Hello,

Our flight-control research group needs a full-size flying car prototype for hover trials. It has the cabin of a one-seat car but flies empty, under remote control. We will build one craft this year, for our own indoor hall. There it hovers inside a netted cage, in dry, still air.

Standing on its wheels, it must fit a floor area 4.5 m long and 4.0 m wide. We would like it to weigh 150 kg, ready to fly. Our charger and battery store are set up for a 104 V nominal supply (118 V and 25 A when charging). Plan for 31 kW in hover and nine minutes in the air on one charge. For climb and control it needs a peak lift of at least 1.3 times its weight.

Landings will sometimes be hard, so allow for 4 g. A slack safety line trails from the tail, and its attachment must take a downward pull of 1,000 N. Two people push the craft in and out of the cage. Neither the net nor a person standing beside it may reach the blade tips from the side.

Each rotor shaft must end in the flange that our balancing rig and spare propellers use: six M8 on a 75 mm pitch circle. We must be able to cut all drive power by radio, and also by hand at the craft. Charging must not involve opening any cover, and we want to change a fuse without disconnecting cables.

A prototype workshop used to light metalwork and plastic shells will do the work. It cannot lay up carbon laminate, and none of its forming machines takes a piece anywhere near the length of the craft.

Please send us a design that we can build from, and tell us plainly where it falls short.

Regards,
Flight-control research group

The designer's answer:

**What hovering asks for**

The craft flies empty, so its own mass sets every load. Without carbon laminate, 150 kg is hard to reach. The pieces add up to about 167 kg, plus 5.5 kg of cable. I size for that: 172.5 × 9.81 = 1,692 N, or 423 N a rotor with four rotors.

- Full thrust: 610 N a rotor.
- Hard landing: with 80% of the weight on the main axle, 4 × 1,692 × 0.8 / 2 = 2,700 N a main wheel. I allow 1,840 N on the nose wheel as it drops.
- Safety line: 1,000 N down at the tail.

**How many rotors fit in 4.5 by 4.0 m**

Ideal hover power is T^1.5 / √(2ρA). I take 0.69 for propeller, motor and driver together.

| Layout | Disc area | Hover power | Verdict |
|---|---|---|---|
| Two guarded rotors beside the cabin, 1.33 m | 2.8 m² | 39 kW | Over 31 kW; also needs tilting or cyclic pitch |
| Four coaxial pairs | 4.4 m² | Higher, as the lower rotors work in the upper ones' wake | Survives a motor failure, but adds about 30 kg |
| Four single rotors, 1.19 m | 4.4 m² | 31 kW | Chosen |

Four fixed-pitch rotors steer by speed alone. They cannot fly on after a motor failure. That stays open: the group has yet to say whether it will risk the craft, or wants coaxial pairs despite their mass. It could also fall on someone inside, and an arm over or under a guard ring reaches the blades. So the cage's gate needs a locking switch, which is not in the model yet. Asking to open the gate trips the radio stop, which is reset outside. The lock then holds for twice the run-down of the blades, which have no brakes. That time is taken at the first spin, with the gate padlocked, and nobody goes in before seeing all four rotors stand still.

The rotor axes stand at x ±1050 and y ±1130. Guard rings of 1,510 mm outside diameter give a width of 2 × (1050 + 755) = 3,610 mm. The blade tips run 25 mm inside the rings.

**Carrying lift across a cabin**

Spars directly between the motors, at y ±1130, would see no twist. But the frame joining them would be 2,260 mm long, and the rear spar would lie 720 mm behind the main axle with nothing below to prop it. I put the spars at y ±450, the rear one almost above the main axle at +410, and reach each motor with a beam.

The price is torque: 610 N × 0.68 m = 415 Nm on each spar end. In the 80 × 60 × 1.5 box that is 415,000 / (2 × 4,592 × 1.5) = 30 MPa of shear. Longerons at x ±770 set the front torque against the rear one. If one takes it all, it bends at 415,000 / 8,390 = 49 MPa, against about 115 MPa allowed beside a weld. Diaphragms on both sides of each joint keep the spar square.

**Guards that must not carry the motors**

The 1.5 mm plastic rings cannot take thrust. Each beam bolts to a solid spar end through four metal sleeves, so its bolts clamp no plastic. Two struts centre each motor in its ring, and their feet slide on posts with 24.5 mm of travel. At full thrust the motors are estimated to rise 13 mm and the feet up to 21 mm, still to be tested.

**Each rotor, from torque to bearing**

| | Hover | Peak |
|---|---|---|
| Thrust | 423 N | 610 N |
| Torque needed | 23.3 Nm | 34 Nm |
| Motor gives | 24 Nm continuous | 34 Nm |
| Speed | about 2,760 rpm | 3,300 rpm |

At 40 rpm/V, 3,300 rpm needs 83 V of the 104 V, so the motor drives the propeller directly, without a reducer. Peak current is 34 / (9.55 / 40) = 142 A, on a 300 A bridge. Two 6005 bearings carry the shaft. The lower one takes the thrust, and the upper one slides on a wave spring as the housing warms. The shaft ends in the 75 mm flange.

**Energy, stopping and charging**

Four 25.9 V, 58 Ah modules in series store 6.0 kWh and stand low, near the middle. Hover draws 31,000 / 104 = 298 A.

Current runs through the service disconnect, a 600 A fuse, the contactor and the plus bar to four 175 A fuses. Pairs of 35 mm² aluminium cable climb from the power box, run under the roof frame and follow the beams to the drivers. Data cables take the same way out.

A radio stop switch with a hand knob and an arming key lie in series with the contactor's coil. That knob sits in the cabin, where a hand must reach in between running rotors. So a second one, in series, stands on top of the tail. It is reached from behind, 1.6 m above the floor and about 560 mm from the nearest blade tips. The finger-safe charge socket is reached through the door opening. All cables leave the power box by its rear cover, so the front one lifts off for a fuse.

**Standing, rolling and the line**

A 300 mm nose wheel and two 400 mm main wheels, on fixed axles, let two people push the craft. It stands 4.1° nose down. Near lift-off the rotors therefore push it forward with 1,692 × sin 4.1° = 121 N, and it has no brakes, so it must be chocked.

Each stub axle bends at its 15 mm journal: 2,700 × 23 / 331 = 188 MPa. Even tripled at the sharp shoulder, that is 564 MPa, under the 750 MPa yield of quenched and tempered 42CrMo4 bar. At the tail, a tie to the rear spar stands just ahead of the line's eye. The boom beyond it bends at 1,000 × 52 / 1,042 = 50 MPa.

**Making one craft without laminate**

| Pieces | Material | Process | What it asks of the shape |
|---|---|---|---|
| Side and roof panels | ABS, 2.5 mm | Vacuum formed, routed | Six panels a side and three on the roof; set-in laps of 18 mm |
| Ring halves | ABS, 1.5 mm | Vacuum formed | 3° draft from a seam at mid-height; one plug serves all eight |
| Windscreen | PC, 1.5 mm | Vacuum formed, routed | Laps behind the skin |
| Ribs, straps, fillets, wedges, cases | PA12 | Nylon powder printing | Follow the skins without tooling; open pockets |
| Spars, keel, pillars, braces | 6061-T6 | Sawn, welded | Straight tubes, mitred ends, vent holes |
| Bulkheads, floor | Plywood, 2.5 and 2 mm | Laser | Flat |
| Beam and strut plates | 7075-T6 | Laser | Flat pairs on spacers, no welds |
| Motor housings, bells, hubs | 6061-T6 | Turned; hubs also milled | Round, with drilled circles |
| Rotor shafts | 7075-T6 | Turned | Shaft and flange in one piece |
| Power box, battery tray | 5052-H32 | Laser and bend | Few folds |
| Bus bars | Copper | Laser, tinned | Flat strips |

Motors' stators and magnet rings, blades, bearings, wheels, battery modules, switchgear and sensors are bought.

**From bare frame to propellers**

1. Weld and paint the frame.
2. Bond the rings round the spar ends, then fit bulkheads, floor and wheels.
3. Fit battery, power box and avionics, and lay the cables.
4. Bond on the left panels, the middle straps, the right panels, the windscreen and the roof. Before the rear roof goes down, tape the tail knob's leads under it and draw them out through the knob's hole. Once the roof is bonded, join them to the knob and bond that on.
5. Build each beam with its motor and driver on the bench, and bolt it on.
6. Bolt each beam's propeller on as its last piece, after checking rotation and the stop circuit.

A driver's terminals are reached through a window in its beam.

**Where it meets the brief, and where not**

| Target | Verdict |
|---|---|
| 4.5 × 4.0 m | Met: 3.94 × 3.61 m on its wheels |
| 150 kg | Missed: about 172.5 kg, from plastic and aluminium. Will the group accept 22.5 kg over, or pay for bought laminate shells, whose saving has to be worked out? |
| 104 V; charging at 118 V, 25 A | Met: 103.6 V; 30 A socket with a 32 A fuse |
| 31 kW in hover | To be tested; the estimate is 31 kW, with no margin |
| Nine minutes | To be tested; 31 × 0.15 = 4.65 kWh of 6.0 |
| Lift 1.3 × weight | To be tested; 4 × 610 / 1,692 = 1.44, if a nearly empty battery still gives more than 83 V at peak current |
| 4 g landing | To be tested; the frame is estimated at 81 MPa beside its welds |
| 1,000 N on the line's attachment | Met: 50 MPa in the boom, against about 115 MPa beside its welds |
| Pushed by two people | To be tested |
| Tips out of reach from the side | Met for a person: in rings 136 mm deep, the blades turn 58 mm above the lower edge and, risen 13 mm, 65 mm below the upper one. Not shown for the net: work out whether its push on a ring, as it catches the craft, can close the 25 mm gap to the tips |
| Propeller flange | Met: six M8 on 75 mm |
| Formed pieces far shorter than the craft | Met: the middle roof is 1.58 m wide and the ring halves 1.51 m across; the workshop must confirm that its machines take them |
| Stop by radio and by hand | To be tested, both before the propellers go on; the tail's knob is reached from behind |
| Charging with all covers on | Met: the socket is in the box's side wall |
| Fuse change with cables on | To be tested; the front cover is free of cables, but the bought holders must release a fuse with its lugs bolted on |

Two further weak spots remain. Hover lies only 3% under the motors' continuous torque, before any air load on the beams. At 12 N of that a rotor the margin is gone and hover takes about 32 kW. So work the load out before ordering the motors; if it is more, they must be stronger or the craft lighter. And the line cannot hold a runaway: above (2 × 1,220 − 1,692) × 1.13 / (1.13 + 0.93) = 410 N of pull, the rear rotors can no longer keep the craft level. It must stay slack, so cut it half a metre longer than the farthest that the tail's eye can get from the line's anchor with the net pushed out. The net then stops the craft first.

**What the hall and the group still have to settle**

The gate switch must be on the cage before a propeller turns, and the line must be cut before the first hover. The weight and the risk of a motor failure wait for the group's answer; the model that follows has no laminate shells.

design.py (build123d, millimetres) builds the pieces and their assembly, and ends with product, the parts list, where each made piece names the folder of its shop programs. Its other words: bodies: what moves as one, the first standing still; joins: how the copies of a body hold; joints: a tree, each at 0 in the pose drawn; rolls: how it runs on the floor; cables: drawn only; order: each copy with the way it comes from, and how far; show: about six seconds of the product at work; along: threaded on before the wire is fixed; yearly: how many are made in a year; spec: the ratings, loads, sizes and flows of such a product; drives: what moves each axis; balances: it walks, flies, swims or balances. Part 1 of 5:

FILE: design.py
"""Four-rotor flying car prototype. Pieces lie in the craft's frame (x to its left, y aft, z up, rotors level) or in a rotor's (origin on its axis, beam along y)."""
import math
from bisect import bisect
from functools import cache
from itertools import accumulate

from build123d import *


# ---------------------------------------------------------------- layout
ROTOR_X, ROTOR_Y = 1050, 1130
RING_Z, RING_H = 1385, 136
RING_IN, RING_OUT = 620, 755
RING_EDGE_IN, RING_EDGE_OUT = 22, 32
RING_WALL, SHOULDER_WALL, DRAFT = 1.5, 1.2, 3
RING_BOTTOM, RING_TOP = RING_Z - RING_H / 2, RING_Z + RING_H / 2
BOND = 0.16  # glue line
NOSE_WHEEL_Y, NOSE_WHEEL_Z, NOSE_WHEEL_D = -1890, 305, 300
MAIN_WHEEL_X, MAIN_WHEEL_Y, MAIN_WHEEL_Z, MAIN_WHEEL_D = 433, 410, 190, 400

# ---------------------------------------------------------------- cabin lines
SKIN = 2.5
KEEL_LINE, WAIST = 245, RING_BOTTOM - SHOULDER_WALL - 2 * BOND
STATIONS = (-2100, -1750, -1400, -1000, -550, -100, 300, 700, 1100, 1800)
LEVELS = (300, 500, 750, 980, 1150, 1320)
HALF_BREADTHS = (  # one row a station, one column a level
    (175, 225, 315, 380, 425, 470),
    (175, 255, 326, 378, 438, 515),
    (230, 282, 330, 396, 485, 570),
    (285, 310, 342, 440, 560, 715),
    (298, 338, 374, 440, 600, 860),
    (285, 322, 355, 430, 578, 815),
    (270, 308, 342, 416, 570, 797),
    (247, 277, 304, 362, 518, 713),
    (212, 231, 257, 298, 401, 500),
    (175, 172, 172, 185, 255, 361))
PROFILE_LEVELS = (300, 380, 460, 560, 700, 850, 1050, 1200, 1320)
NOSE_PROFILE = (-2110, -2126, -2132, -2116, -2055, -1964, -1822, -1668, -1490)
TAIL_PROFILE = (1060, 1119, 1169, 1232, 1348, 1485, 1666, 1789, 1883)
NOSE_ROUND, TAIL_ROUND, BILGE_ROUND = (360, 2.25), (420, 2.1), (150, 2.55)  # length, fullness
CENTRE_DRAFT = 55  # the halves meet at a slight ridge
CHIN_RISE, CHIN_FROM, STERN_RISE, STERN_TO = 136, -1440, 203, 950
POD_X, POD_Y, POD_Z, POD_SLOPE = 655, 410, 425, -0.12
POD_AHEAD, POD_AFT, POD_UP, POD_DOWN, POD_BLEND = 780, 680, 570, 470, 260
SCOOP_TOP, SCOOP_TAPER, SCOOP_BLEND = 648, 0.1, 26
FACET = ((-1765, 915), (-2000, 680), (-1995, 560), (-1790, 585))  # lamp recess beside the nose
FACET_DEPTH, FACET_EDGE = 26, 26
SEAMS = (-1330, -700, 270, 940)  # each side is formed in six panels
LAP, JOGGLE = 18, SKIN + BOND  # a panel's edge is joggled in, and laps so far behind the next one
UNDER_LAP, OVER_LAP = (-32, -22, -14, -5, 0, 8, 18, 30, 50), (-36, -18, -5, 0, 8, 18, 30, 50)  # the two panels' stations, from the seam
STRAP_WALL, STRAP_REACH = 2, 22  # straps back the middle seam and the waist
NOSE_STRAPS, TAIL_STRAPS = (350, 680, 1000), (320, 660, 980, 1270)  # the levels of their ends
BROW_STRAP, RIM_STRAP = (190, 335), (25, 360)  # from and to along x
PANELS = {  # from and to along y (None: the nose or the tail), lowest and highest level
    "nose": (None, SEAMS[0], KEEL_LINE, WAIST), "pillar": (*SEAMS[:2], KEEL_LINE, WAIST), "sill": (*SEAMS[1:3], KEEL_LINE, 980),
    "cant": (*SEAMS[1:3], 880, WAIST), "quarter": (*SEAMS[2:], KEEL_LINE, WAIST), "tail": (SEAMS[3], None, KEEL_LINE, WAIST)}

# openings in the side, as (y, z, corner radius)
DOOR = ((150, 1288, 30), (-200, 1288, 250), (-420, 1150, 600), (-765, 850, 170), (-725, 675, 200), (-520, 500, 15), (-295, 500, 70),
        (-125, 715, 400), (20, 838, 500), (305, 968, 25), (298, 1085, 250))
FRONT_WINDOW = ((-1590, 898, 55), (-1350, 898, 500), (-1020, 755, 800), (-830, 610, 300), (-750, 500, 14), (-1365, 500, 50), (-1490, 612, 200), (-1598, 660, 40))
NOSE_VENT = ((-1915, 437, 12), (-1720, 503, 200), (-1620, 478, 70), (-1545, 352, 25), (-1710, 366, 300))
TAIL_VENT = ((1350, 897, 14), (905, 890, 110), (815, 790, 70), (985, 625, 40), (1170, 735, 500))
# openings seen from above, as (x, y, corner radius), left half
WINDSCREEN = ((0, -1832), (110, -1815, 130), (232, -1690, 150), (150, -1490, 400), (112, -1290, 14), (0, -1290))
BELLY = ((0, -2042), (80, -2042, 30), (80, -1600, 900), (135, -1200, 900), (135, -60, 120), (400, 110, 150), (525, 190, 90), (525, 640, 110), (250, 900, 300), (150, 1000, 60), (0, 1000))
BELLY_TOP, WINDSCREEN_FOOT = 620, 950

# ---------------------------------------------------------------- roof lines
DECK = RING_TOP + BOND + SKIN
CREST_STATIONS = (-1500, -1260, -1100, -900, -600, -300, 0, 300, 600, 900, 1200, 1500, 1900)
CREST_RISE = (0, 0, 22, 78, 152, 196, 210, 198, 160, 112, 70, 36, 0)
CREST_BREADTH = (330, 330, 330, 365, 520, 700, 740, 700, 530, 365, 330, 400, 400)
NOSE_SLOPE, TAIL_SLOPE, DECK_BLEND = 0.66, 1.2, 40
DECK_SEAMS, DECK_EDGE, RING_LAP = (-560, 620), 790, 716  # the roof is formed in three panels
ROOF_LAPS, JOGGLE_RUN_OUT = (470, 420), 60  # the middle one's laps end short of the rings
SHOULDER_X = 890
ROOF_HATCH = ((0, -990), (140, -990, 40), (300, -600, 50), (115, -285, 90), (0, -285))
ROOF_SLITS = (((275, -50, 8), (480, -395, 12), (535, -230, 20)), ((335, 0, 8), (535, 65, 25), (615, 375, 8)))
CABLE_SLOT_X, CABLE_SLOT_Y, CABLE_SLOT = 885, 352, (110, 40)
CORNER_FILLETS = (100, 55)  # where the rings run into the nose and the tail
TAIL_STOP_Y, TAIL_STOP_D = 1660, 16  # the stop knob on top of the tail, and its shank
FAIRING = ((718, 395, 105, 10), (780, 392, 98, 44), (890, 380, 82, 68), (1000, 368, 64, 78))  # x, middle y, half width, height
GLAZING, GLAZING_LAP, GLAZING_BED, GLAZING_RAKE = 1.5, 12, 0.2, 38
FIN_ROOT, FIN_RAKE, FIN_DROOP, FIN_SHEET = (365, 590, 945), 18, 15, 2
FIN_CHORD, FIN_TIP, FIN_TENONS, TENON = 525, ((10, 255), (460, 240)), (150, 450), (50, 18)
WEDGE_DEPTH, WEDGE_REACH = (55, 20), 0.85  # at the leading and the trailing edge; its share of the span
WEDGE_WALL, WEDGE_RIB, WEDGE_BAYS = 1.6, 3, 4
CLEAT = (68, 32)
CHIN_HALF, CHIN_SHEET, CHIN_SWEEP, CHIN_CENTRE = 98, 2.5, (-10, 53), (-1800, 560)
CHIN_SCREW_X, CHIN_SCREW_ANGLES, CHIN_PAD, CHIN_NUT = 90, (-6, 19, 39, 50), 0.8, (6, 10)
WHEEL_SLOT = (41, -2040, -1730)
SPREADERS, STAY_X, STAY_Y, TAIL_STAY_X = ((-1372, 925), (330, 955)), 250, -1013, 230  # bright tubes behind the openings
ROD_D, ROD_WALL, PAD_D, PAD_T = 18, 1, 30, 2

# ---------------------------------------------------------------- frame
BOX_W, BOX_H, BOX_WALL, PILLAR = 80, 60, 1.5, 25
SPAR_Y, SPAR_TOP, END_BLOCK_L, TRUSS_X = 450, RING_Z + 0.5 + BOX_H, 44, 240
SPAR_END = ROTOR_X - END_BLOCK_L / 2
LONGERON_X, NODE_L, DIAPHRAGM, DIAPHRAGM_HOLE_D = 770, 76, 3, 16  # the diaphragms stand in line with the longeron's webs
BRACE_D, BRACE_WALL, NOSE_BRACE_FOOT, NOSE_BRACE_X, NOSE_BRACE_GAP, SIDE_BRACE_X = 25, 1.2, (16, -1590), 200, 120, 280
KNEE_X, FRONT_KNEE_Z, REAR_KNEE_Z = 700, 760, 900
SPAR_BOTTOM, ROOT_SEAT = SPAR_TOP - BOX_H, RING_TOP + SHOULDER_WALL + 2 * BOND
ROOT_Y = ROTOR_Y - SPAR_Y
ROOT_BOLTS = [(x, ROOT_Y + y) for x in (-14, 14) for y in (-24, 24)]
ROOT_SLEEVE_D, ROOT_THREAD = 16, 20
KEEL_BOTTOM, KEEL_TOP, KEEL_NOSE = 265, 265 + BOX_W, -1660
FRONT_BEARER_Y, REAR_BEARER_END, PLATE = -746, 385, 5
REAR_PILLAR_Y = MAIN_WHEEL_Y + (BOX_H - PILLAR) / 2
BOOM_RISE, BOOM_LENGTH, EYE_AT, EYE_SLEEVE_D, STERN_RIBS = 20, 540, 505, 14, (200, 465)
AXLE_TUBE_D, AXLE_TUBE_WALL, AXLE_TUBE_END, AXLE_PIN_X = 30, 3, 395, 355
PLY, FLOOR_PLY = 2.5, 2
BULKHEAD_Y = (-1622, FRONT_BEARER_Y - BOX_W / 2 - BOND - PLY, MAIN_WHEEL_Y + BOX_H / 2 + BOND)
FLOOR_NOSE, RANGER_AT = -1690, (82, -950)
RIVET_NUT_D, RIVET_NUT_L = 7, 12

# ---------------------------------------------------------------- wheels
AXLE_D, HUB_WIDTH, COLLAR, STUB_LENGTH = 15, 46, 7, 60
WHEEL_BEARING, MOTOR_BEARING = (15, 32, 9, 20.4), (25, 47, 12, 32)  # 6002 and 6005: bore, outside, width, inner ring
SEAT_PRESS = 0.02  # the seats of their outer rings are N7

# ---------------------------------------------------------------- beams and struts
BEAM_GAP, BEAM_SHEET, STRUT_GAP, STRUT_SHEET = 50, 2, 16, 1
STRUT_ANGLES = (120, -120)
BEAM_SIDE = ((50, 1512, 4), (150, 1512, 150), (330, 1480, 200), (520, 1490, 120), (605, 1457, 30), (762, 1457, 6), (776, 1482, 8), (600, 1585, 250),
             (480, 1683, 25), (205, 1683, 12), (205, 1578, 15), (50, 1568, 4))
SINK_WINDOW = ((226, 1592, 6), (436, 1592, 6), (436, 1658, 6), (226, 1658, 6))
FAN_WINDOW = ((458, 1572, 8), (572, 1572, 10), (474, 1662, 8), (458, 1662, 6))
SERVICE_WINDOW = ((240, 1552, 6), (420, 1552, 6), (420, 1660, 6), (240, 1660, 6))
STRUT_SIDE = ((27, 1512, 4), (140, 1512, 150), (230, 1496, 300), (560, 1484, 200), (640, 1456, 20), (716, 1456, 3), (716, 1478, 6), (600, 1516, 400), (330, 1570, 900), (27, 1566, 4))
MOUNT_Z, MOUNT_BEAM_BOLTS, MOUNT_STRUT_BOLTS = 1536, (62, 84), (37, 77)
ROOT_BLOCK_L, ROOT_BLOCK_H, ROOT_PINS = 136, 24, (ROOT_Y - 52, ROOT_Y + 52)
BEAM_SPACERS, BEAM_SIGHT_HOLE = ((180, 1545), (216, 1674), (455, 1674), (270, 1506), (445, 1500), (585, 1535)), (330, 1506, 16)
STRUT_SPACERS = ((170, 1559), (260, 1503), (350, 1553), (450, 1496), (530, 1521))
FOOT_Y, FOOT_L, FOOT_H, FOOT_BOLTS, FOOT_PINS = 680, 68, 16, (-11, 11), (-26, 26)
GUIDE_D, GUIDE_L, GUIDE_HEAD = 8, 42, (12, 1.5)
NOTCH_R, NOTCH_ANGLES = 729, (100.5, 123.5)
RIB_ANGLES, RIB_SWEEP, RIB_WALL, RIB_HOLE_D = (60, -60, 180), 3, 2, 42
BAND_H, BAND_SHEET, BAND_SWEEP = 18, 1, 54

# ---------------------------------------------------------------- motors and propellers
MOTOR_TOP, MOTOR_BOTTOM, MOTOR_D = 1502, 1440, 250
DISC, BELL_WALL = 3, 2.5
STATOR_IN, STATOR_OUT, STATOR_Z, STATOR_H, AIR_GAP, SLOTS, POLES = 196, 231, 1464, 20, 0.6, 36, 42
YOKE, TOOTH_TIP, MAGNET = 4, 2, 2  # radial depths; behind the magnets, the rest of their ring is iron
MAGNET_OUT = MOTOR_D - 2 * BELL_WALL
PILOT_D, FLANGE_D, MOTOR_PCD, LIGHTENING_D, SHAFT_POCKET = 56, 108, 90, 20, (34, 30)
BEARING_Z, BEARING_SHOULDER_D = (1446, 1479), 41  # both have C3 clearance; the lower one takes the thrust
SEAT_SLIDE, WAVE_SPRING = 0.02, (40, 46.5, 2)  # the upper outer ring slides in G7 on a wave spring: bore, outside, fitted height
VENTS, VENT_D, VENT_R, LEAD_HOLES, LEAD_HOLE_D, LEAD_R = 12, 25, 75, 18, 12, 110
PHASE_ANGLES, THERMISTOR_ANGLE = (60, 120, 40), 140
POST_TOP, MOUNT_POST_D, MOUNT_ARM_TOP, MOUNT_FLANGE = 1568, 40, 1542, 8
MOUNT_FLANGE_D, MOUNT_FLAT, MOUNT_BORE, MOUNT_RECESS = 112, 50, 25, (PILOT_D + 0.1, 5)
FAN_RING_D, FAN_RING_H, FAN_RING_BOLT_R = 290, 14, 104
PROP_Z, PROP_R, BLADES = 1375, 595, 3
HUB_D, HUB_HALF, HUB_BOSS, PROP_PCD = 96, 24, 6, 75  # six M8 on 75, the usual propeller flange
HUB_BORE, HUB_SCREW_R, HUB_SCREW_ANGLE = 25, 40, 68
SHANK_D, SHANK_COLLAR_D, SHANK_SEAT, HUB_POCKET, HUB_NIP = 24, 32, 22, 18, 0.1
BLADE_SECTIONS = ((95, 46, 24, 0.36), (150, 88, 20, 0.2), (250, 104, 13.5, 0.14), (370, 90, 9.5, 0.12), (480, 68, 6.5, 0.11), (560, 46, 5.5, 0.1), (PROP_R - 1, 24, 5, 0.1))  # radius, chord, pitch, thickness

# ---------------------------------------------------------------- drivers, power and avionics
SINK_Y, SINK_Z, SINK_L, SINK_H, SINK_D, SINK_BASE, SINK_RIB, SINK_FINS, PANE = 330, 1625, 200, 90, 20, 4, 8, 17, 1
SINK_BOLTS = [(y, z) for y in (-88, 88) for z in (-41, 41)]
BRIDGE_BOLTS = [(y, z) for y in (-55, 55) for z in (-41, 41)]
BRIDGE_L, BRIDGE_H, BRIDGE_POST = 130, 12, 4
PHASE_TERMINALS, LINK_TERMINALS, LINK_POST, LINK_TAB, LINK_LUG_ANGLE = (-22, 0, 22), ((-25, -46), (25, -46)), (24, 16, 14), 1.5, -35
DRIVER_BOARD, FLIGHT_BOARD, BOARD_INSET, BOARD_CORNER, BOARD = (120, 70), (110, 90), 5, 3, 1.6
FLIGHT_PORTS, RANGER_PORT, DRIVER_PORTS = (-23, -7, 8, 24), (33, -20), {"bus": (1, 6), "fan": (1, -14), "gates": (-1, 0), "motor": (-1, -21.5)}
CAPACITOR_AT, CAPACITOR, FAN_AT, FAN, FAN_INLET, FAN_OUTLET = (SINK_Y, 1547), (130, 44, 32), (490, 1597), (75, 75, 25), 46, (-2, 32)
DRIVER_FLOOR, DRIVER_WALL, DRIVER_LID, DRIVER_LID_SHEET = 1523, 2, (192, 152), 1.5
FEED_LANES, FEED_DEPTH, PHASE_DEPTH = (1538, 1552), 39, 28  # where the cables pass the case's ends: heights, and depths across the beam
FEED_PORT, PHASE_PORT = (110, 16, 1584, FEED_DEPTH), (62, 19, SINK_Z, 32.5)  # height, depth and middle
BEND_RADIUS = 1.5  # inside, in thicknesses of the sheet
TRAY_SHEET, BATTERY_Y, MODULE, MODULE_PITCH, MODULE_FOOT = 1.5, 185, (100, 320, 200), 104, 170
MODULE_X = [MODULE_PITCH * (k - 1.5) for k in range(4)]
BATTERY_TRAY, TRAY_HOLE_D, TRAY_SCREWS, OUTRIGGER_L = (424, 380, 28), 76, [(x * MODULE_PITCH, y * (MODULE_FOOT + 2)) for x in (-1, 1) for y in (-1, 1)], 90
LINK_PITCH, BAR_W, BAR_T, TERMINAL_Y, HOOD = 60, 26, 4, -130, (40, 32, 2)  # the hood: width, height, wall
POWER_Y, POWER_BOX, BOX_SHEET, BOX_LIP, POWER_DECK = -500, (420, 220, 435), 1, 24, (380, 190, 12)
POWER_SCREWS, COVER_SCREWS = ((0, -20), (0, 84), (0, -84)), [(x, y) for x in (-198, 198) for y in (-80, 80)]
LUG, LUG_L, LUG_Z = 14, 16, 100
TERMINAL_H, TERMINAL_PITCH, UNIT_FEET = 40, 50, 42
BRANCH_FUSES, CONTACTOR_AT, MAIN_FUSE_AT, SHUNT_AT, MINUS_POSTS = [(x, -20, 0) for x in (-165, -127, 127, 165)], (-65, 30, 0), (20, 55, 90), (-25, -55, 90), ((45, -55), (82, -55))
CABLE_LUGS = {  # bolt, palm's width and thickness, barrel's diameter, its distance from the bolt, its length, whether it stands upright
    "Driver lug": (6, 14, 2.5, 9.5, 11, 23, False), "Battery lug": (8, 24, BAR_T, 17.5, 12, 34, False), "Feed lug": (8, 16, 2.5, 9.5, 15, 32, True), "Main lug": (8, 22, 4, 17.5, 19, 50, True),
    "Return lug": (8, 14, 1, 6, 13, 18, True), "Tap fuse": (8, 18, 1.5, 16, 19, 55, True), "Charge fuse": (8, 18, 1.5, 16, 19, 55, True)}
CONICAL_WASHERS = {6: (14, 1.5), 8: (18, 2)}  # DIN 6796: outside, thickness
WALL_UNITS = {  # on the power box's side walls: side, y, height, diameter of the knob's hole
    "Service disconnect": (-1, 0, 200, 40), "Charge socket": (-1, 0, 285, 40), "Arming key": (-1, 0, 370, 20), "Precharge unit": (-1, 0, 125, 0),
    "Converter": (1, 0, 125, 0), "Backup battery": (1, 0, 200, 0), "Master switch": (1, 0, 285, 20), "Stop receiver": (1, 0, 370, 30)}
WALL_UNIT, AERIAL_AT, AERIAL = (80, 56, 30), (22, 18), (8, 40)
HARNESS_X, HARNESS_Y, HARNESS_D, FEED_X, FEED_Z, FEED_D = 90, 40, 56, 120, 290, 26
CLIP_DROP, RAIL_CLIPS, SPAR_CLIPS = 9, (-250, -50, 150), (420, 540)
AVIONICS_TRAY, AVIONICS_SCREWS = (540, -620, -200), [(x, y) for x in (-TRUSS_X, TRUSS_X) for y in (-370, -230)]
CASE_AT, CASE, CASE_WALL, DAMPER = (70, -552), (136, 116, 34), 2, (16, 18)
CASE_EARS = [(x, y) for x in (-78, 78) for y in (-44, 44)]
MAST_AT, MAST_H, RADIO_AT = (-120, -400), 125, (90, -290)


# ---------------------------------------------------------------- drawing aids
CLEAR = {3: 3.4, 4: 4.5, 5: 5.5, 6: 6.6, 8: 8.5}
TAP_DRILL, TAPPING_PILOT = {4: 3.3, 5: 4.2, 6: 5, 8: 6.8}, 2.3
UP, DOWN, AFT, AHEAD, LEFT, RIGHT = (0, 0, 1), (0, 0, -1), (0, 1, 0), (0, -1, 0), (1, 0, 0), (-1, 0, 0)


def outline(corners):
    """A flat face from corners (u, v) or (u, v, radius)."""
    points, bends = [Vector(*c[:2]) for c in corners], []
    for k, corner in enumerate(corners):
        at = points[k]
        back, ahead = (points[k - 1] - at).normalized(), (points[(k + 1) % len(points)] - at).normalized()
        half, radius = math.acos(max(back.dot(ahead), -1)) / 2, sum(corner[2:])
        middle = at + (back + ahead).normalized() * (radius / math.sin(half) - radius) if radius else at
        bends.append((at + back * (radius / math.tan(half)), middle, at + ahead * (radius / math.tan(half))))
    edges = []
    for arc, following in zip(bends, bends[1:] + bends[:1]):
        edges += [Edge.make_three_point_arc(*arc)] if arc[0] != arc[2] else []
        edges += [Edge.make_line(arc[2], following[0])] if arc[2] != following[0] else []
    return facing_up(edges)


def both_sides(half):
    """The whole of an outline that is symmetric about x = 0, from its left half."""
    return [*(c for c in half if c[0] or len(c) > 2), *((-c[0], *c[1:]) for c in reversed(half) if c[0])]


def slab(x0, x1, y0, y1, z0, z1):
    return Solid.make_box(x1 - x0, y1 - y0, z1 - z0, Plane((x0, y0, z0)))


def prism(face, plane, depth):
    return Solid.extrude(plane * face, plane.z_dir * depth)


def rod(d, start, end):
    way = Vector(end) - Vector(start)
    return Solid.make_cylinder(d / 2, way.length, Plane(start, z_dir=way))


def seat(at, outward):
    """The place of a screw head on a face."""
    return Location(Plane(at, z_dir=outward))


def hole(place, d, depth):
    """A hole sunk from a screw's seat."""
    add(rod(d, (0, 0, 0), (0, 0, -depth)).moved(place), mode=Mode.SUBTRACT)


def tapped(place, d, depth, drilled):
    """A thread in a deeper tapping hole."""
    hole(place, d, depth)
    hole(place, TAP_DRILL[d], drilled)


def arcs(points):
    """Arcs through every three points, or lines where these lie straight."""
    threes = [[Vector(point) for point in points[k:k + 3]] for k in range(0, len(points) - 2, 2)]
    return [Edge.make_three_point_arc(a, b, c) if (b - a).cross(c - a).length > 0.01 else Edge.make_line(a, c) for a, b, c in threes]


def lines(*points):
    return [Edge.make_line(a, b) for a, b in zip(points, points[1:])]


def facing_up(edges):
    face = Face(Wire(edges))
    return face if face.normal_at().Z > 0 else -face


def polar(radius, angle):
    return Vector(radius, 0).rotate(Axis.Z, angle)


def faired(knots, values, t):
    """The value at t on a fair curve through a row of offsets."""
    i = min(max(bisect(knots, t) - 1, 0), len(knots) - 2)
    slope = lambda k: (values[b := min(k + 1, len(knots) - 1)] - values[a := max(k - 1, 0)]) / (knots[b] - knots[a])
    step = knots[i + 1] - knots[i]
    s = (t - knots[i]) / step
    return (1 + 2 * s) * (1 - s) ** 2 * values[i] + s * s * (3 - 2 * s) * values[i + 1] + step * s * (1 - s) * ((1 - s) * slope(i) - s * slope(i + 1))


def blend(a, b, width):
    """The smaller of two sizes, with a fillet where they cross."""
    return min(a, b) - width * max(1 - abs(a - b) / width, 0) ** 3 / 6


def root_of(error, low, high):
    """Where a size that grows or falls steadily between two limits is met."""
    sign = error(high) > 0
    for _ in range(24):
        middle = (low + high) / 2
        low, high = (low, middle) if (error(middle) > 0) == sign else (middle, high)
    return middle


# ---------------------------------------------------------------- lofting the skins
def rounding(inset, length, fullness):
    return (1 - (1 - min(max(inset / length, 0), 1)) ** fullness) ** (1 / fullness)


def insets(corners, u, v):
    """How far a point lies inside each edge of a convex outline."""
    return [((b[0] - a[0]) * (v - a[1]) - (b[1] - a[1]) * (u - a[0])) / math.dist(a, b) for a, b in zip(corners, corners[1:] + corners[:1])]


@cache
def waterline(level):
    return faired(PROFILE_LEVELS, NOSE_PROFILE, level), faired(PROFILE_LEVELS, TAIL_PROFILE, level), [faired(LEVELS, row, level) for row in HALF_BREADTHS]


def side_point(y, level, scooped=True):
    """The left side's outer face: cabin, wheel pod, rounded ends and bilge, the scoops under the rings and the lamp recess."""
    nose, tail, breadths = waterline(level)
    along, up = y - POD_Y, level - POD_Z - POD_SLOPE * (y - POD_Y)
    pod = POD_X * (1 - abs(along / (POD_AFT if along > 0 else POD_AHEAD)) ** 2.3 - abs(up / (POD_UP if up > 0 else POD_DOWN)) ** 2.6)
    x = -blend(-faired(STATIONS, breadths, y), -pod, POD_BLEND)
    x = (x + CENTRE_DRAFT) * rounding(y - nose, *NOSE_ROUND) * rounding(tail - y, *TAIL_ROUND) * rounding(level - KEEL_LINE, *BILGE_ROUND) - CENTRE_DRAFT
    rise = CHIN_RISE * (min(y - CHIN_FROM, 0) / (STATIONS[0] - CHIN_FROM)) ** 2 + STERN_RISE * (max(y, 0) / STERN_TO) ** 2
    z = level + rise * (max(WAIST - level, 0) / (WAIST - KEEL_LINE)) ** 3
    if scooped:
        scoop = SCOOP_TOP - SCOOP_TAPER * (WAIST - z)
        x = blend(x, ROTOR_X - math.sqrt(max(scoop ** 2 - (abs(y) - ROTOR_Y) ** 2, 0)), SCOOP_BLEND)
    *steps, ramp = insets(FACET, y, z)
    if min(*steps, ramp) > 0:
        x -= FACET_DEPTH * min(ramp / 200, 1) * math.prod(math.sin(min(d / FACET_EDGE, 1) * math.pi / 2) ** 2 for d in steps)
    return x, y, z


def breadth(y, z):
    level = z
    for _ in range(10):
        level -= side_point(y, level)[2] - z
    return side_point(y, level)[0]


def side_slopes(y, z):
    return (breadth(y + 4, z) - breadth(y - 4, z)) / 8, (breadth(y, z + 4) - breadth(y, z - 4)) / 8


def spaced(points, count):
    """Points at even steps along a traced line."""
    run = [0, *accumulate(map(math.dist, points, points[1:]))]
    spots = [(min(bisect(run, s := run[-1] * k / (count - 1)), len(run) - 1), s) for k in range(count)]
    return [Vector(*(a + (b - a) * (s - run[i - 1]) / (run[i] - run[i - 1]) for a, b in zip(points[i - 1], points[i]))) for i, s in spots]


def traced(level, start, end, scooped=True, steps=240):
    """A waterline between two stations; None stands for the nose or the tail."""
    if start is not None and end is not None:
        return [side_point(start + (end - start) * k / steps, level, scooped) for k in range(steps + 1)]
    tip, to = (waterline(level)[0], end) if start is None else (waterline(level)[1], start)
    return [side_point(tip + (to - tip) * (k / steps) ** 2, level, scooped) for k in range(steps + 1)]


def joggled(net, outward, share):
    """The same net, with each point set in by its share of the joggle."""
    return [[p + (q - p) * share(p) for p, q in zip(*rows)] for rows in zip(net, inward(net, JOGGLE, outward))]


def side_row(level, start, end):
    """One waterline of a panel, from its front seam or from the nose, or else from the tail; two panels share their stations at a seam."""
    front, back = ([Vector(side_point(seam + step, level)) for step in steps if seam] for seam, steps in ((start, OVER_LAP), (end, UNDER_LAP)))
    between = spaced(traced(level, start and front.pop().Y, end and back.pop(0).Y), 47 - len(front) - len(back))
    return [*front, *between, *back] if end else [*between, *front[::-1]]


@cache
def side_net(panel):
    """The control net of a side panel, with a margin for trimming."""
    start, end, low, high = PANELS[panel]
    levels = [KEEL_LINE + 4 + (WAIST + 6 - KEEL_LINE) * (s := k / 55) ** 2 / (s + 0.12) * 1.12 for k in range(56)]
    net = [side_row(level, start, end) for level in levels if low - 55 < level < high + 45]
    return joggled(net, LEFT, lambda p: p.Y > end + UNDER_LAP[2] + 1) if end else net


@cache
def waist_line(tail):
    return [p[:2] for p in traced(WAIST, *((DECK_SEAMS[1], None) if tail else (None, DECK_SEAMS[0])), scooped=False, steps=90)]


def waist_foot(x, y):
    """How far a point lies inside the sides' top edge, and the nearest point of that edge."""
    line, spot = waist_line(y > 0), (abs(x), y)
    k = min(range(1, len(line) - 1), key=lambda i: math.dist(line[i], spot))
    feet = []
    for a, b in (line[k - 1:k + 1], line[k:k + 2]):
        t = min(max(sum((p - u) * (v - u) for p, u, v in zip(spot, a, b)) / math.dist(a, b) ** 2, 0), 1)
        foot = [u + (v - u) * t for u, v in zip(a, b)]
        feet.append((math.copysign(math.dist(foot, spot), insets([a, b], *spot)[0] * -y), foot))
    return min(feet, key=lambda f: abs(f[0]))


def roof_height(x, y):
    """The roof's outer face: a crest on a flat deck, which falls to the nose and the tail."""
    share = min(abs(x) / faired(CREST_STATIONS, CREST_BREADTH, y), 1)
    crest = DECK + max(faired(CREST_STATIONS, CREST_RISE, y), 0) * (1 - share ** 2) ** 2
    if abs(y) < ROTOR_Y - 130:
        return crest
    return blend(crest, WAIST + BOND + (TAIL_SLOPE if y > 0 else NOSE_SLOPE) * waist_foot(x, y)[0], DECK_BLEND)


def grid(breadth, start, end, height, step):
    """A net over a rectangle of the plan."""
    spans, rows = 4 * math.ceil(breadth / step / 2), round((end - start) / step)
    return [[Vector(x := breadth * (2 * j - spans - 2) / spans, y := start + (end - start) * i / rows, height(x, y)) for j in range(spans + 3)] for i in range(rows + 1)]


def middle_roof_net():
    """Its rows run along the craft, and are joggled at both ends."""
    front, back = DECK_SEAMS
    ahead, aft = [front - step for step in UNDER_LAP[::-1]], [back + step for step in UNDER_LAP]
    stations = [*ahead, *(ahead[-1] + (aft[0] - ahead[-1]) * k / 34 for k in range(1, 34)), *aft]
    net = [[Vector(x := (DECK_EDGE + 25) * k / 27, y, roof_height(x, y)) for y in stations] for k in range(-27, 28)]
    run_out = lambda p: faired((-2, -1, 0, 1, 2, 3), (1, 1, 1, 0, 0, 0), min(max((abs(p.X) - ROOF_LAPS[p.Y > 0] - 20) / JOGGLE_RUN_OUT, 0), 1))
    return joggled(net, UP, lambda p: run_out(p) * (max(front - p.Y, p.Y - back) > UNDER_LAP[2] + 1))


@cache
def roof_net(panel):
    start, end = (waterline(WAIST)[0], *DECK_SEAMS, waterline(WAIST)[1])[panel:panel + 2]
    return middle_roof_net() if panel == 1 else grid(570 if panel else 640, start - 25, end + 25, roof_height, 20)


def nose_height(x, y):
    """The outer face round the windscreen."""
    x = blend(abs(x), 200 + 0.7 * (y - WINDSCREEN[0][1]), 30)
    if waist_foot(x, y)[0] > 0:
        return roof_height(x, y)
    return root_of(lambda level: side_point(y, level)[0] - abs(x), 780, WAIST + 2)


def inward(net, depth, outward):
    """The same net, set in by a wall."""
    rows, columns = len(net) - 1, len(net[0]) - 1
    normals = [[(net[min(i + 1, rows)][j] - net[max(i - 1, 0)][j]).cross(net[i][min(j + 1, columns)] - net[i][max(j - 1, 0)]).normalized()
                for j in range(columns + 1)] for i in range(rows + 1)]
    depth *= math.copysign(1, normals[rows // 2][columns // 2].dot(Vector(outward)))
    return [[p - n * depth for p, n in zip(*row)] for row in zip(net, normals)]


def strake(row, spans=4):
    """A fair curve along a row of the net, in short lengths."""
    end = lambda a, b, c: [(a + b * 4 + c) / 6, (b * 2 + c) / 3]
    lengths = [row[k:k + spans + 3] for k in range(0, len(row) - 3, spans)]
    return [Edge.make_bspline([*end(*p[:3]), *p[2:-2], *end(*p[:-4:-1])[::-1]], [0, 0, 0, *range(spans + 1), *[spans] * 3], 3) for p in lengths]


def sheet_on(net, outward, wall=SKIN):
    """A skin of even wall, lofted through one thin closed section for each row of its net."""
    rows = [(strake(a), strake(b)) for a, b in zip(net, inward(net, wall, outward))]
    sections = [Wire([*a, Edge.make_line(a[-1] @ 1, b[-1] @ 1), *b[::-1], Edge.make_line(b[0] @ 0, a[0] @ 0)]) for a, b in rows]
    caps = [Face.make_surface_from_curves(*pair) for k in (0, -1) for pair in zip(*rows[k])]
    return Solid(Shell([*Shell.make_loft(sections).faces(), *caps]))


@cache
def side_sheet(panel):
    return sheet_on(side_net(panel), LEFT)


@cache
def roof_sheet(panel):
    return sheet_on(roof_net(panel), UP)


def crossings(sheet, start, way):
    """How far from a point a line passes through the faces of a skin, the nearest first."""
    return sorted((point - Vector(start)).dot(Vector(way)) for point, _ in sheet.find_intersection_points(Axis(start, way)))


def sheet_at(y):
    return side_sheet(next(name for name, (_, end, low, high) in PANELS.items() if y < (end or math.inf) and (low, high) == (KEEL_LINE, WAIST)))


def stern_skin(start, way):
    """How far from a point inside the stern a line leaves the skin."""
    panels = ("quarter", "tail")[start.Y > SEAMS[3] + 60:1 + (start.Y > SEAMS[3] - 60)]
    return max(span for panel in panels for span in crossings(side_sheet(panel), start, way) if span < 250)


def inner_breadth(y, z):
    return crossings(sheet_at(y), (0, y, z), LEFT)[0]


def side_openings(panel):
    """What is trimmed from a left panel, seen from the side."""
    door, window, vent = ("door", DOOR), ("front window", FRONT_WINDOW), ("tail vent", TAIL_VENT)
    found = {"nose": (window, ("nose vent", NOSE_VENT)), "pillar": (window, door), "sill": (door,), "cant": (door,),
             "quarter": (door, vent, ("fin slot", fin_slots()[0])), "tail": (vent, ("fin slot", fin_slots()[1]))}[panel]
    return {name: Plane.YZ.offset(-10) * outline(corners) for name, corners in found}


@cache
def side_panel(panel, left=True):
    if not left:
        return mirror(side_panel(panel), Plane.YZ)
    start, end, low, high = PANELS[panel]
    cuts = [Solid.extrude(face, Vector(LEFT) * ROTOR_X) for face in side_openings(panel).values()]
    cuts += [prism(outline(both_sides(BELLY)), Plane.XY, BELLY_TOP)] * (low < BELLY_TOP)
    cuts += [prism(outline(both_sides(WINDSCREEN)), Plane.XY.offset(WINDSCREEN_FOOT), 600)] * (start is None)
    with BuildPart() as part:
        add(side_sheet(panel))
        add(slab(BOND / 2, ROTOR_X, (start or -2400) + BOND / 2, (end or 2400) + LAP, low, high), mode=Mode.INTERSECT)
        for cut in cuts:
            add(cut, mode=Mode.SUBTRACT)
        for place in chin_seats()[::2] * (start is None):
            hole(place, CHIN_NUT[0], 12)
    return part.solids().sort_by(SortBy.VOLUME)[-1]


def ring_cutout(tail):
    """The roof's edge along a left ring: it laps onto the ring's top, and stands clear of its wall where the roof falls away."""
    sign, clear = (1 if tail else -1), RING_OUT + 1
    place = lambda radius, angle: Vector(ROTOR_X, sign * ROTOR_Y) + polar(radius, 180 - sign * angle)
    leaves = root_of(lambda a: roof_height(*tuple(place(RING_LAP - 20, a))[:2]) - DECK + 0.05, -15, 30) - 2
    meets = root_of(lambda a: roof_height(*tuple(place(clear, a))[:2]) - RING_TOP + 2, -12, 30) - 1.5
    face = facing_up([*arcs([place(RING_LAP, -90), place(RING_LAP, -45), place(RING_LAP, leaves)]), *lines(place(RING_LAP, leaves), place(clear, meets)),
                      *arcs([place(clear, meets), place(clear, 45), place(clear, 90)]), *lines(place(clear, 90), place(RING_LAP, -90))])
    return face.fillet_2d(8, face.vertices().sort_by_distance(place(clear, meets))[:1])


def roof_openings(panel):
    """What is trimmed from a roof panel, seen from above."""
    left = {**{f"{('front', 'rear')[tail]} ring": ring_cutout(tail) for tail in ((0,), (0, 1), (1,))[panel]},
            **{f"slit {k + 1}": outline(slit) for k, slit in enumerate(ROOF_SLITS * (panel == 1))},
            **{f"{name} lap": outline(oblong(240, 60, 6, x + 120, y + math.copysign(30 - BOND / 2, y))) for name, x, y in zip(("front", "rear"), ROOF_LAPS, DECK_SEAMS) if panel == 1}}
    middle = {name: outline(both_sides(half)) for name, half in (("hatch", ROOF_HATCH), ("windscreen", WINDSCREEN))[:2 - panel]}
    return {**{f"left {name}": face for name, face in left.items()}, **{f"right {name}": face.mirror(Plane.YZ) for name, face in left.items()}, **middle}


def roof_panel(panel):
    start, end = (-2400, *DECK_SEAMS, 2400)[panel:panel + 2]
    beyond = LAP if panel == 1 else -BOND / 2
    with BuildPart() as part:
        add(roof_sheet(panel))
        add(slab(-DECK_EDGE, DECK_EDGE, start - beyond, end + beyond, WAIST + BOND, 2000), mode=Mode.INTERSECT)
        for opening in roof_openings(panel).values():
            add(prism(opening, Plane.XY.offset(WINDSCREEN_FOOT), 1000), mode=Mode.SUBTRACT)
        if panel == 2:
            hole(tail_stop_seat(), TAIL_STOP_D + 0.5, 10)
    return part.solids().sort_by(SortBy.VOLUME)[-1]


# ---------------------------------------------------------------- cabin
def make_left_nose_panel():
    return side_panel("nose")


def make_right_nose_panel():
    return side_panel("nose", left=False)


def make_left_pillar_panel():
    return side_panel("pillar")


def make_right_pillar_panel():
    return side_panel("pillar", left=False)


def make_left_sill_panel():
    return side_panel("sill")


def make_right_sill_panel():
    return side_panel("sill", left=False)


def make_left_cant_panel():
    return side_panel("cant")


def make_right_cant_panel():
    return side_panel("cant", left=False)


def make_left_quarter_panel():
    return side_panel("quarter")


def make_right_quarter_panel():
    return side_panel("quarter", left=False)


def make_left_tail_panel():
    return side_panel("tail")


def make_right_tail_panel():
    return side_panel("tail", left=False)


def make_front_roof():
    return roof_panel(0)


def make_middle_roof():
    return roof_panel(1)


def make_rear_roof():
    return roof_panel(2)


def strap(seam, inwards, reach):
    """A strip behind a seam, bonded to the skin on both sides of it. reach(eye, ray): how far off the skin lies."""
    sections = []
    for k, (at, inside) in enumerate(zip(seam, inwards)):
        run = (seam[min(k + 1, len(seam) - 1)] - seam[max(k - 1, 0)]).normalized()
        inside = (inside - run * inside.dot(run)).normalized()
        eye, rays = at + inside * STRAP_REACH, [-inside.rotate(Axis((0, 0, 0), run), angle) for angle in (-45, -24, 0, 24, 45)]
        face = [eye + ray * (reach(eye, ray) - BOND) for ray in rays]
        back = [point - ray * STRAP_WALL for point, ray in zip(face, rays)]
        sections.append(Wire(lines(*face, *back[::-1], face[0])))
    with BuildPart() as part:
        add(Solid.make_loft(sections))
    return part.solid()


def first_hit(sheets, eye, ray):
    return min(span for sheet in sheets for span in crossings(sheet, eye, ray) if span > 0)


def middle_strap(tail, k):
    """It joins the left and the right panel at the nose or the tail."""
    low, high = (NOSE_STRAPS, TAIL_STRAPS)[tail][k:k + 2]
    ridge = lambda level: root_of(lambda y: side_point(y, level)[0], tip := waterline(level)[tail], tip + (250, -250)[tail])
    seam = [Vector(0, *side_point(ridge(level := low + 1 + (high - low - 2) * n / 24), level)[1:]) for n in range(25)]
    sheet = side_sheet(("nose", "tail")[tail])
    return strap(seam, [Vector((AFT, AHEAD)[tail])] * len(seam), lambda eye, ray: first_hit([sheet], eye, (abs(ray.X), ray.Y, ray.Z)))


@cache
def waist_strap(tail, left=True):
    """It joins a side panel to the roof."""
    if not left:
        return mirror(waist_strap(tail), Plane.YZ)
    start, end = (BROW_STRAP, RIM_STRAP)[tail]
    seam = spaced([(x, y, WAIST) for x, y in waist_line(tail) if start < x < end and abs(y) > ROTOR_Y + 200], 13)
    side = lambda y, level: Vector(side_point(y, level))
    normal = lambda y: (side(y + 0.5, WAIST) - side(y - 0.5, WAIST)).cross(side(y, WAIST + 0.5) - side(y, WAIST - 0.5)).normalized()
    roof = lambda n: (Vector(n.X, n.Y).normalized() * (NOSE_SLOPE, TAIL_SLOPE)[tail] + Vector(UP)).normalized()
    sheets = [side_sheet(("nose", "tail")[tail]), roof_sheet(2 * tail)]
    return strap(seam, [-(n := normal(at.Y)) - roof(n) for at in seam], lambda eye, ray: first_hit(sheets, eye, ray))


def make_lower_nose_strap():
    return middle_strap(0, 0)


def make_upper_nose_strap():
    return middle_strap(0, 1)


def make_lower_tail_strap():
    return middle_strap(1, 0)


def make_middle_tail_strap():
    return middle_strap(1, 1)


def make_upper_tail_strap():
    return middle_strap(1, 2)


def make_left_brow_strap():
    return waist_strap(0)


def make_right_brow_strap():
    return waist_strap(0, left=False)


def make_left_rim_strap():
    return waist_strap(1)


def make_right_rim_strap():
    return waist_strap(1, left=False)


GLASS = Plane((0, WINDSCREEN[-1][1], RING_TOP), LEFT, Vector(UP).rotate(Axis.X, GLAZING_RAKE))  # the windscreen's own frame


@cache
def windscreen_net():
    net = inward(grid(255, WINDSCREEN[0][1] - 40, WINDSCREEN[-1][1] + 40, nose_height, 18), SKIN + GLAZING_BED, UP)
    return [[GLASS.to_local_coords(point) for point in row] for row in net]


def windscreen_outline():
    """It laps behind the skin all round."""
    flat = lambda p: tuple(GLASS.to_local_coords((p.X, p.Y, nose_height(p.X, p.Y) - SKIN)))[:2]
    lap = Face(outline(both_sides(WINDSCREEN)).outer_wire().offset_2d(GLAZING_LAP)).split(Plane.YZ)
    half = Wire([edge for edge in lap.edges() if edge.center().X > 1])
    left = [flat(half @ (k / 32)) for k in range(33)]
    return facing_up([*arcs(left), *arcs([(-x, v) for x, v in left[::-1]])])


def make_windscreen():
    with BuildPart() as part:
        add(sheet_on(windscreen_net(), UP, GLAZING))
        add(prism(windscreen_outline(), Plane.XY.offset(-300), 600), mode=Mode.INTERSECT)
    return part.solid()


def chin_point(x, angle):
    """The underside of the nose, fanned out from a point inside it."""
    spot = lambda reach: side_point(CHIN_CENTRE[0] - reach * math.sin(math.radians(angle)), CHIN_CENTRE[1] - reach * math.cos(math.radians(angle)))
    return Vector(x, *spot(root_of(lambda reach: spot(reach)[0] - abs(x) + 7 * math.exp(-(x / 14) ** 2), 100, 480))[1:])


@cache
def chin_seats():
    normal = lambda x, a: (chin_point(x, a + 0.5) - chin_point(x, a - 0.5)).cross(chin_point(x - 1, a) - chin_point(x + 1, a)).normalized()
    spots = [(chin_point(x, a), normal(x, a)) for a in CHIN_SCREW_ANGLES for x in (CHIN_SCREW_X, -CHIN_SCREW_X)]
    return [seat(p + n * (BOND + CHIN_SHEET + CHIN_PAD), n) for p, n in spots]


def make_chin_plate():
    start, end = CHIN_SWEEP
    net = [[chin_point(CHIN_HALF * (j - 9) / 8, start + (end - start) * i / 20) for j in range(19)] for i in range(21)]
    half, front, back = WHEEL_SLOT
    with BuildPart() as part:
        add(sheet_on(inward(net, -BOND - CHIN_SHEET, DOWN), DOWN, CHIN_SHEET))
        add(prism(outline([(x, y, 15) for x, y in ((-half, front), (half, front), (half, back), (-half, back))]), Plane.XY, BELLY_TOP), mode=Mode.SUBTRACT)
        for place in chin_seats():
            add(rod(9, (0, 0, 0), (0, 0, -2)).moved(place))
            hole(place, CLEAR[4], 8)
    return part.solid()


def fin_plane():
    """The middle of the left fin: x along its chord, y along its span."""
    chord = Vector(AFT).rotate(Axis.X, FIN_RAKE)
    span = Vector(LEFT).rotate(Axis((0, 0, 0), chord), FIN_DROOP)
    return Plane(FIN_ROOT, chord, chord.cross(span))


def fin_root(along):
    """Where the fin's root edge lies on the skin."""
    plane = fin_plane()
    starts = [plane.from_local_coords((along, 0, side * FIN_SHEET / 2)) for side in (-1, 1)]
    return Vector(along, max(stern_skin(start, plane.y_dir) for start in starts) + 0.7 * BOND)


@cache
def fin_slots():
    half, plane = TENON[0] / 2 + 6, fin_plane()
    ends = [[plane.from_local_coords(fin_root(at + side * half) - Vector(0, SKIN / 2)) for side in (-1, 1)] for at in FIN_TENONS]
    across = Vector(UP).rotate(Axis.X, FIN_RAKE) * 4.5
    return [[(p.Y, p.Z, 4) for p in (a - across, b - across, b + across, a + across)] for a, b in ends]

@cache
def make_fin():
    """Its two tenons pass through slots in the skin, and are bonded into cleats behind it."""
    (lead, lead_span), (trail, trail_span) = FIN_TIP
    root = [fin_root(FIN_CHORD * k / 12) for k in range(13)]
    with BuildPart() as part:
        with BuildSketch():
            add(facing_up([*arcs(root), *lines(root[-1], (trail, trail_span), (lead, lead_span), root[0])]))
            for at in FIN_TENONS:
                with Locations(fin_root(at)):
                    Rectangle(TENON[0], 2 * TENON[1])
        extrude(amount=FIN_SHEET)
    return part.solid()


def wedge_section(share, hollow=False):
    """A section of the wedge under a fin, at a share of its chord: from the skin out toward the tip."""
    plane, base = fin_plane(), Vector(FIN_CHORD * share, 0)
    tip = Vector(*FIN_TIP[0]) * (1 - share) + Vector(*FIN_TIP[1]) * share
    out, top, depth = (tip - base).normalized(), FIN_SHEET / 2 + BOND, WEDGE_DEPTH[0] * (1 - share) + WEDGE_DEPTH[1] * share
    heading = plane.from_local_coords(out) - plane.origin
    skin = lambda z: stern_skin(plane.from_local_coords(base + Vector(0, 0, z)), heading) + BOND
    foot, reach = skin(top + depth), WEDGE_REACH * (tip - base).length
    under = lambda span: top + WEDGE_WALL + (depth - WEDGE_WALL) * (reach - span) / (reach - foot)
    inset, wall, high, end = (WEDGE_RIB, WEDGE_WALL, top - 1, reach - 30) if hollow else (0, 0, top, reach)
    low = under(foot + inset) - wall
    at = lambda span, z: base + out * span + Vector(0, 0, z)
    root = [at(skin(z) + inset, z) for z in (high + (low - high) * k / 4 for k in range(5))]
    return Wire([Edge.make_spline(root), *lines(root[-1], at(end, under(end) - wall), at(end, high), root[0])])


@cache
def fin_wedge(half, left=True):
    """It gives the fin its depth, and props it on the skin against the downwash. In two lengths."""
    if not left:
        return mirror(fin_wedge(half), Plane.XY)
    start, end = ((0.004, 0.4997), (0.5003, 0.996))[half]
    rib, loft = WEDGE_RIB / FIN_CHORD, lambda a, b, steps, hollow: Solid.make_loft([wedge_section(a + (b - a) * k / steps, hollow) for k in range(steps + 1)])
    bay = (end - start - rib) / WEDGE_BAYS
    with BuildPart() as part:
        add(loft(start, end, 8, False))
        for k in range(WEDGE_BAYS):
            add(loft(start + bay * k + rib, start + bay * (k + 1), 2, True), mode=Mode.SUBTRACT)
    return part.solid()


def make_left_front_wedge():
    return fin_wedge(0)


def make_left_rear_wedge():
    return fin_wedge(1)


def make_right_front_wedge():
    return fin_wedge(0, left=False)


def make_right_rear_wedge():
    return fin_wedge(1, left=False)


@cache
def fin_cleat(k, left=True):
    """A block with a slot for one tenon, in the fin's frame; its face lies on the inside of the skin."""
    if not left:
        return mirror(fin_cleat(k), Plane.XY)
    plane, root, (half, high) = fin_plane(), fin_root(FIN_TENONS[k]), (size / 2 for size in CLEAT)
    skin = lambda u, v: crossings(sheet_at((start := plane.from_local_coords((root.X + u, 0, v))).Y), start, plane.y_dir)[-2]
    along, across = (skin(half, 0) - skin(-half, 0)) / CLEAT[0], (skin(0, high) - skin(0, -high)) / CLEAT[1]
    face = min(skin(u, v) - along * u - across * v for u in (-half, 0, half) for v in (-high, 0, high)) - BOND / 2
    with BuildPart() as part:
        with BuildSketch(Plane.XZ.offset(TENON[1] - root.Y)):
            with Locations((root.X, 0)):
                RectangleRounded(*CLEAT, 3)
                Rectangle(TENON[0] + 2 * BOND, FIN_SHEET + 2 * BOND, mode=Mode.SUBTRACT)
        extrude(amount=-2 * TENON[1])
        split(bisect_by=Plane((root.X, face, 0), z_dir=(along, -1, across)))
    return part.solid()


def make_left_front_cleat():
    return fin_cleat(0)


def make_left_rear_cleat():
    return fin_cleat(1)


def make_right_front_cleat():
    return fin_cleat(0, left=False)


def make_right_rear_cleat():
    return fin_cleat(1, left=False)


# ---------------------------------------------------------------- rings and shoulders
def ring_section(inset=0.0):
    """The upper half of a guard ring's section, as (radius, height, corner radius)."""
    top, side = RING_H / 2 - inset, inset / math.cos(math.radians(DRAFT))
    lean = top * math.tan(math.radians(DRAFT))
    return [(RING_IN + side, 0), (RING_OUT - side, 0), (RING_OUT - side - lean, top, RING_EDGE_OUT - inset), (RING_IN + side + lean, top, RING_EDGE_IN - inset)]


def chorded(section, steps=6):
    """A hidden section with its corners in short straights."""
    shares = lambda edge: [k / steps for k in range(steps)] if edge.geom_type == GeomType.CIRCLE else [0]
    points = [edge @ share for edge in section.outer_wire().order_edges() for share in shares(edge)]
    return facing_up(lines(*points, points[0]))


def spar_notch():
    """Where the spar leaves a ring through its outer wall, seen from above."""
    first, last = NOTCH_ANGLES
    corners = ((NOTCH_R, first), (NOTCH_R, (first + last) / 2), (NOTCH_R, last), (RING_OUT + 45, last), (RING_OUT + 45, first))
    return outline([(*tuple(polar(*corner))[:2], 9) for corner in corners])


def foot_seats(z):
    return [Rot(0, 0, angle) * Pos(0, FOOT_Y + y, z) for angle in STRUT_ANGLES for y in FOOT_BOLTS]


@cache
def make_lower_ring():
    with BuildPart() as part:
        with BuildSketch(Plane.XZ):
            add(outline(ring_section()))
            add(chorded(outline(ring_section(RING_WALL))), mode=Mode.SUBTRACT)
        revolve(axis=Axis.Z)
        split(bisect_by=Plane.XY.offset(BOND / 2))
    return part.solid()


@cache
def make_upper_ring_cw():
    with BuildPart() as part:
        add(make_lower_ring())
        add(prism(spar_notch(), Plane.XY, RING_H), mode=Mode.SUBTRACT)
        for at in ROOT_BOLTS:
            hole(Pos(*at, RING_H / 2), ROOT_SLEEVE_D + 1, 10)
        for place in foot_seats(RING_H / 2):
            hole(place, CLEAR[5], 10)
    return part.solid()


@cache
def make_upper_ring_ccw():
    return mirror(make_upper_ring_cw(), Plane.YZ)


def whole_section(inset):
    upper = ring_section(inset)
    return outline([upper[0], (upper[3][0], -upper[3][1], upper[3][2]), (upper[2][0], -upper[2][1], upper[2][2]), *upper[1:]])


def rib(sweep):
    """A hoop that splices a ring's halves, with a pierced web; it lies about the y axis."""
    start = Plane.YZ.rotated((0, 0, -sweep / 2))
    with BuildPart() as part:
        with BuildSketch(start):
            add(chorded(whole_section(RING_WALL + BOND)))
            add(whole_section(RING_WALL + BOND + RIB_WALL), mode=Mode.SUBTRACT)
        revolve(axis=Axis.Z, revolution_arc=sweep)
        with BuildSketch(Plane.YZ):
            add(whole_section(RING_WALL + BOND + 1))
            with Locations(((RING_IN + RING_OUT) / 2, 0)):
                with GridLocations(RIB_HOLE_D + 12, RIB_HOLE_D + 12, 2, 2):
                    Circle(RIB_HOLE_D / 2, mode=Mode.SUBTRACT)
        extrude(amount=RIB_WALL / 2, both=True)
    return part.solid()


def band_radius(outer):
    """The convex face of a band whose edges lie on a ring's outer or inner wall."""
    inset = RING_WALL + BAND_H / 2 * math.tan(math.radians(DRAFT)) + 0.03
    return RING_OUT - inset if outer else RING_IN + inset + BAND_SHEET


def band(outer):
    """It backs a ring's seam from rib to rib, and guides the lower half onto the upper."""
    with BuildPart() as part:
        with BuildSketch(Plane.XZ):
            with Locations((band_radius(outer), 0)):
                Rectangle(BAND_SHEET, BAND_H, align=(Align.MAX, Align.CENTER))
        revolve(axis=Axis.Z, revolution_arc=BAND_SWEEP)
    return part.solid()


@cache
def make_inner_band():
    return band(outer=False)


@cache
def make_outer_band():
    return band(outer=True)


@cache
def make_ring_rib():
    return rib(RIB_SWEEP)


@cache
def make_strut_rib():
    top = RING_H / 2 - RING_WALL - BOND
    with BuildPart() as part:
        add(make_ring_rib())
        add(slab(-8, 8, FOOT_Y - 20, FOOT_Y + 20, top - 16, top))
        for y in FOOT_BOLTS:
            hole(Pos(0, FOOT_Y + y, top), 6, 16)  # for M5 heat-set inserts
    return part.solid()


@cache
def make_spar_saddle():
    half = BOX_W / 2 + BOND
    with BuildPart() as part:
        add(rib(1.6 * RIB_SWEEP))
        add(slab(-50, 50, RING_IN, RING_OUT, 0, RING_H), mode=Mode.SUBTRACT)
        add(slab(-28, 28, RING_IN + 4, RING_OUT - 4, -12, SPAR_BOTTOM - RING_Z - BOND))
        for side in (-1, 1):
            add(slab(-28, 28, *sorted((ROOT_Y + side * half, ROOT_Y + side * (half + 7))), -12, 20))
        add(slab(-14, 14, ROOT_Y - 30, ROOT_Y + 30, -8, 1), mode=Mode.SUBTRACT)
    return part.solid()


SHOULDER_R = ((ROTOR_X - SHOULDER_X) ** 2 + ROTOR_Y ** 2 - RING_OUT ** 2) / (2 * (RING_OUT + ROTOR_X - SHOULDER_X))
SHOULDER_CENTRE = Vector(SHOULDER_X + SHOULDER_R, 0)


def shoulder_body(proud, below=0.0):
    """The blend between two rings, standing so far proud of their faces."""
    (_, _), (wall, _), (edge, top, radius), _ = ring_section(-proud)
    across = SHOULDER_R + RING_OUT
    foot = across - wall - below * math.tan(math.radians(DRAFT))
    section = Pos(SHOULDER_CENTRE) * (Plane.XZ * outline([(foot, -below), (900, -below), (900, top), (across - edge, top, radius)]))
    return Solid.revolve(section, 360, Axis(SHOULDER_CENTRE, UP))


def shoulder_plan():
    """A shoulder's outline from above: it laps onto both rings, and ends where its edge runs into theirs."""
    ring = Vector(ROTOR_X, ROTOR_Y)
    toward = (SHOULDER_CENTRE - ring).normalized()
    half = [Vector(edge := DECK_EDGE + BOND, ROTOR_Y - math.sqrt(RING_LAP ** 2 - (ROTOR_X - edge) ** 2)), ring + Vector(AHEAD) * RING_LAP, ring + toward * RING_LAP]
    other = [Vector(p.X, -p.Y) for p in half[::-1]]
    return facing_up([*arcs(half), *lines(half[-1], SHOULDER_CENTRE, other[0]), *arcs(other), *lines(other[-1], half[0])])


def cable_slots():
    return [Pos(CABLE_SLOT_X, side * CABLE_SLOT_Y) * SlotOverall(*CABLE_SLOT, mode=Mode.PRIVATE).face() for side in (-1, 1)]


@cache
def make_lower_shoulder():
    with BuildPart() as part:
        add(shoulder_body(BOND + SHOULDER_WALL))
        add(shoulder_body(BOND, 1), mode=Mode.SUBTRACT)
        add(prism(shoulder_plan(), Plane.XY.offset(BOND / 2), RING_H), mode=Mode.INTERSECT)
    return part.solid()


@cache
def make_upper_shoulder():
    slots = cable_slots()
    with BuildPart() as part:
        add(make_lower_shoulder())
        for slot in slots:
            add(prism(slot, Plane.XY, RING_H), mode=Mode.SUBTRACT)
    return part.solid()


def corner_section(tail, z, pocket=False):
    """The fillet's outline at one height, between a left ring and the falling roof, or that of the pocket in its back."""
    sign, radius = (1 if tail else -1), CORNER_FILLETS[tail]
    centre, off = Vector(ROTOR_X, sign * ROTOR_Y), abs(z - RING_Z)
    knee = max(off - RING_H / 2 + RING_EDGE_OUT - 2, 0)
    ring = RING_OUT + (1.8, 1)[tail] * BOND - min(off, RING_H / 2 - RING_EDGE_OUT) * math.tan(math.radians(DRAFT)) - RING_EDGE_OUT + math.sqrt(RING_EDGE_OUT ** 2 - knee ** 2)
    inside = (z - WAIST - BOND) / (TAIL_SLOPE if tail else NOSE_SLOPE) - 1.2
    radius += RING_OUT - ring
    spot = lambda reach, angle: centre + polar(reach, 180 - sign * angle)
    crossing = lambda reach, depth: root_of(lambda a: waist_foot(*tuple(spot(reach, a))[:2])[0] - depth, 0, 62)
    apex, touch = crossing(ring, inside), crossing(ring + radius, inside - radius)
    pivot = spot(ring + radius, touch)
    onto = lambda p: p + (Vector(*waist_foot(p.X, p.Y)[1]) - p) * (1 - inside / waist_foot(p.X, p.Y)[0])
    on_ring, on_roof = spot(ring, touch), onto(pivot)
    if pocket:
        ways = [((on_ring - pivot) * (1 - share) + (on_roof - pivot) * share).normalized() for share in (0.18, 0.5, 0.82)]
        floor, mouth = ([pivot + way * reach for way in ways] for reach in (radius + 0.5, 1.5 * (spot(ring, apex) - pivot).length))
        return Pos(0, 0, z) * Wire([*arcs(floor), *lines(floor[2], *mouth[::-1], floor[0])])
    face = [pivot + way.normalized() * (radius - 2.2) for way in (on_ring - pivot, on_ring + on_roof - pivot * 2, on_roof - pivot)]
    edges = [*arcs([spot(ring, apex), spot(ring, (apex + touch) / 2), on_ring]), *lines(on_ring, face[0]), *arcs(face), *lines(face[2], on_roof),
             *arcs([on_roof, onto((on_roof + spot(ring, apex)) / 2), spot(ring, apex)])]
    return Pos(0, 0, z) * Wire(edges)
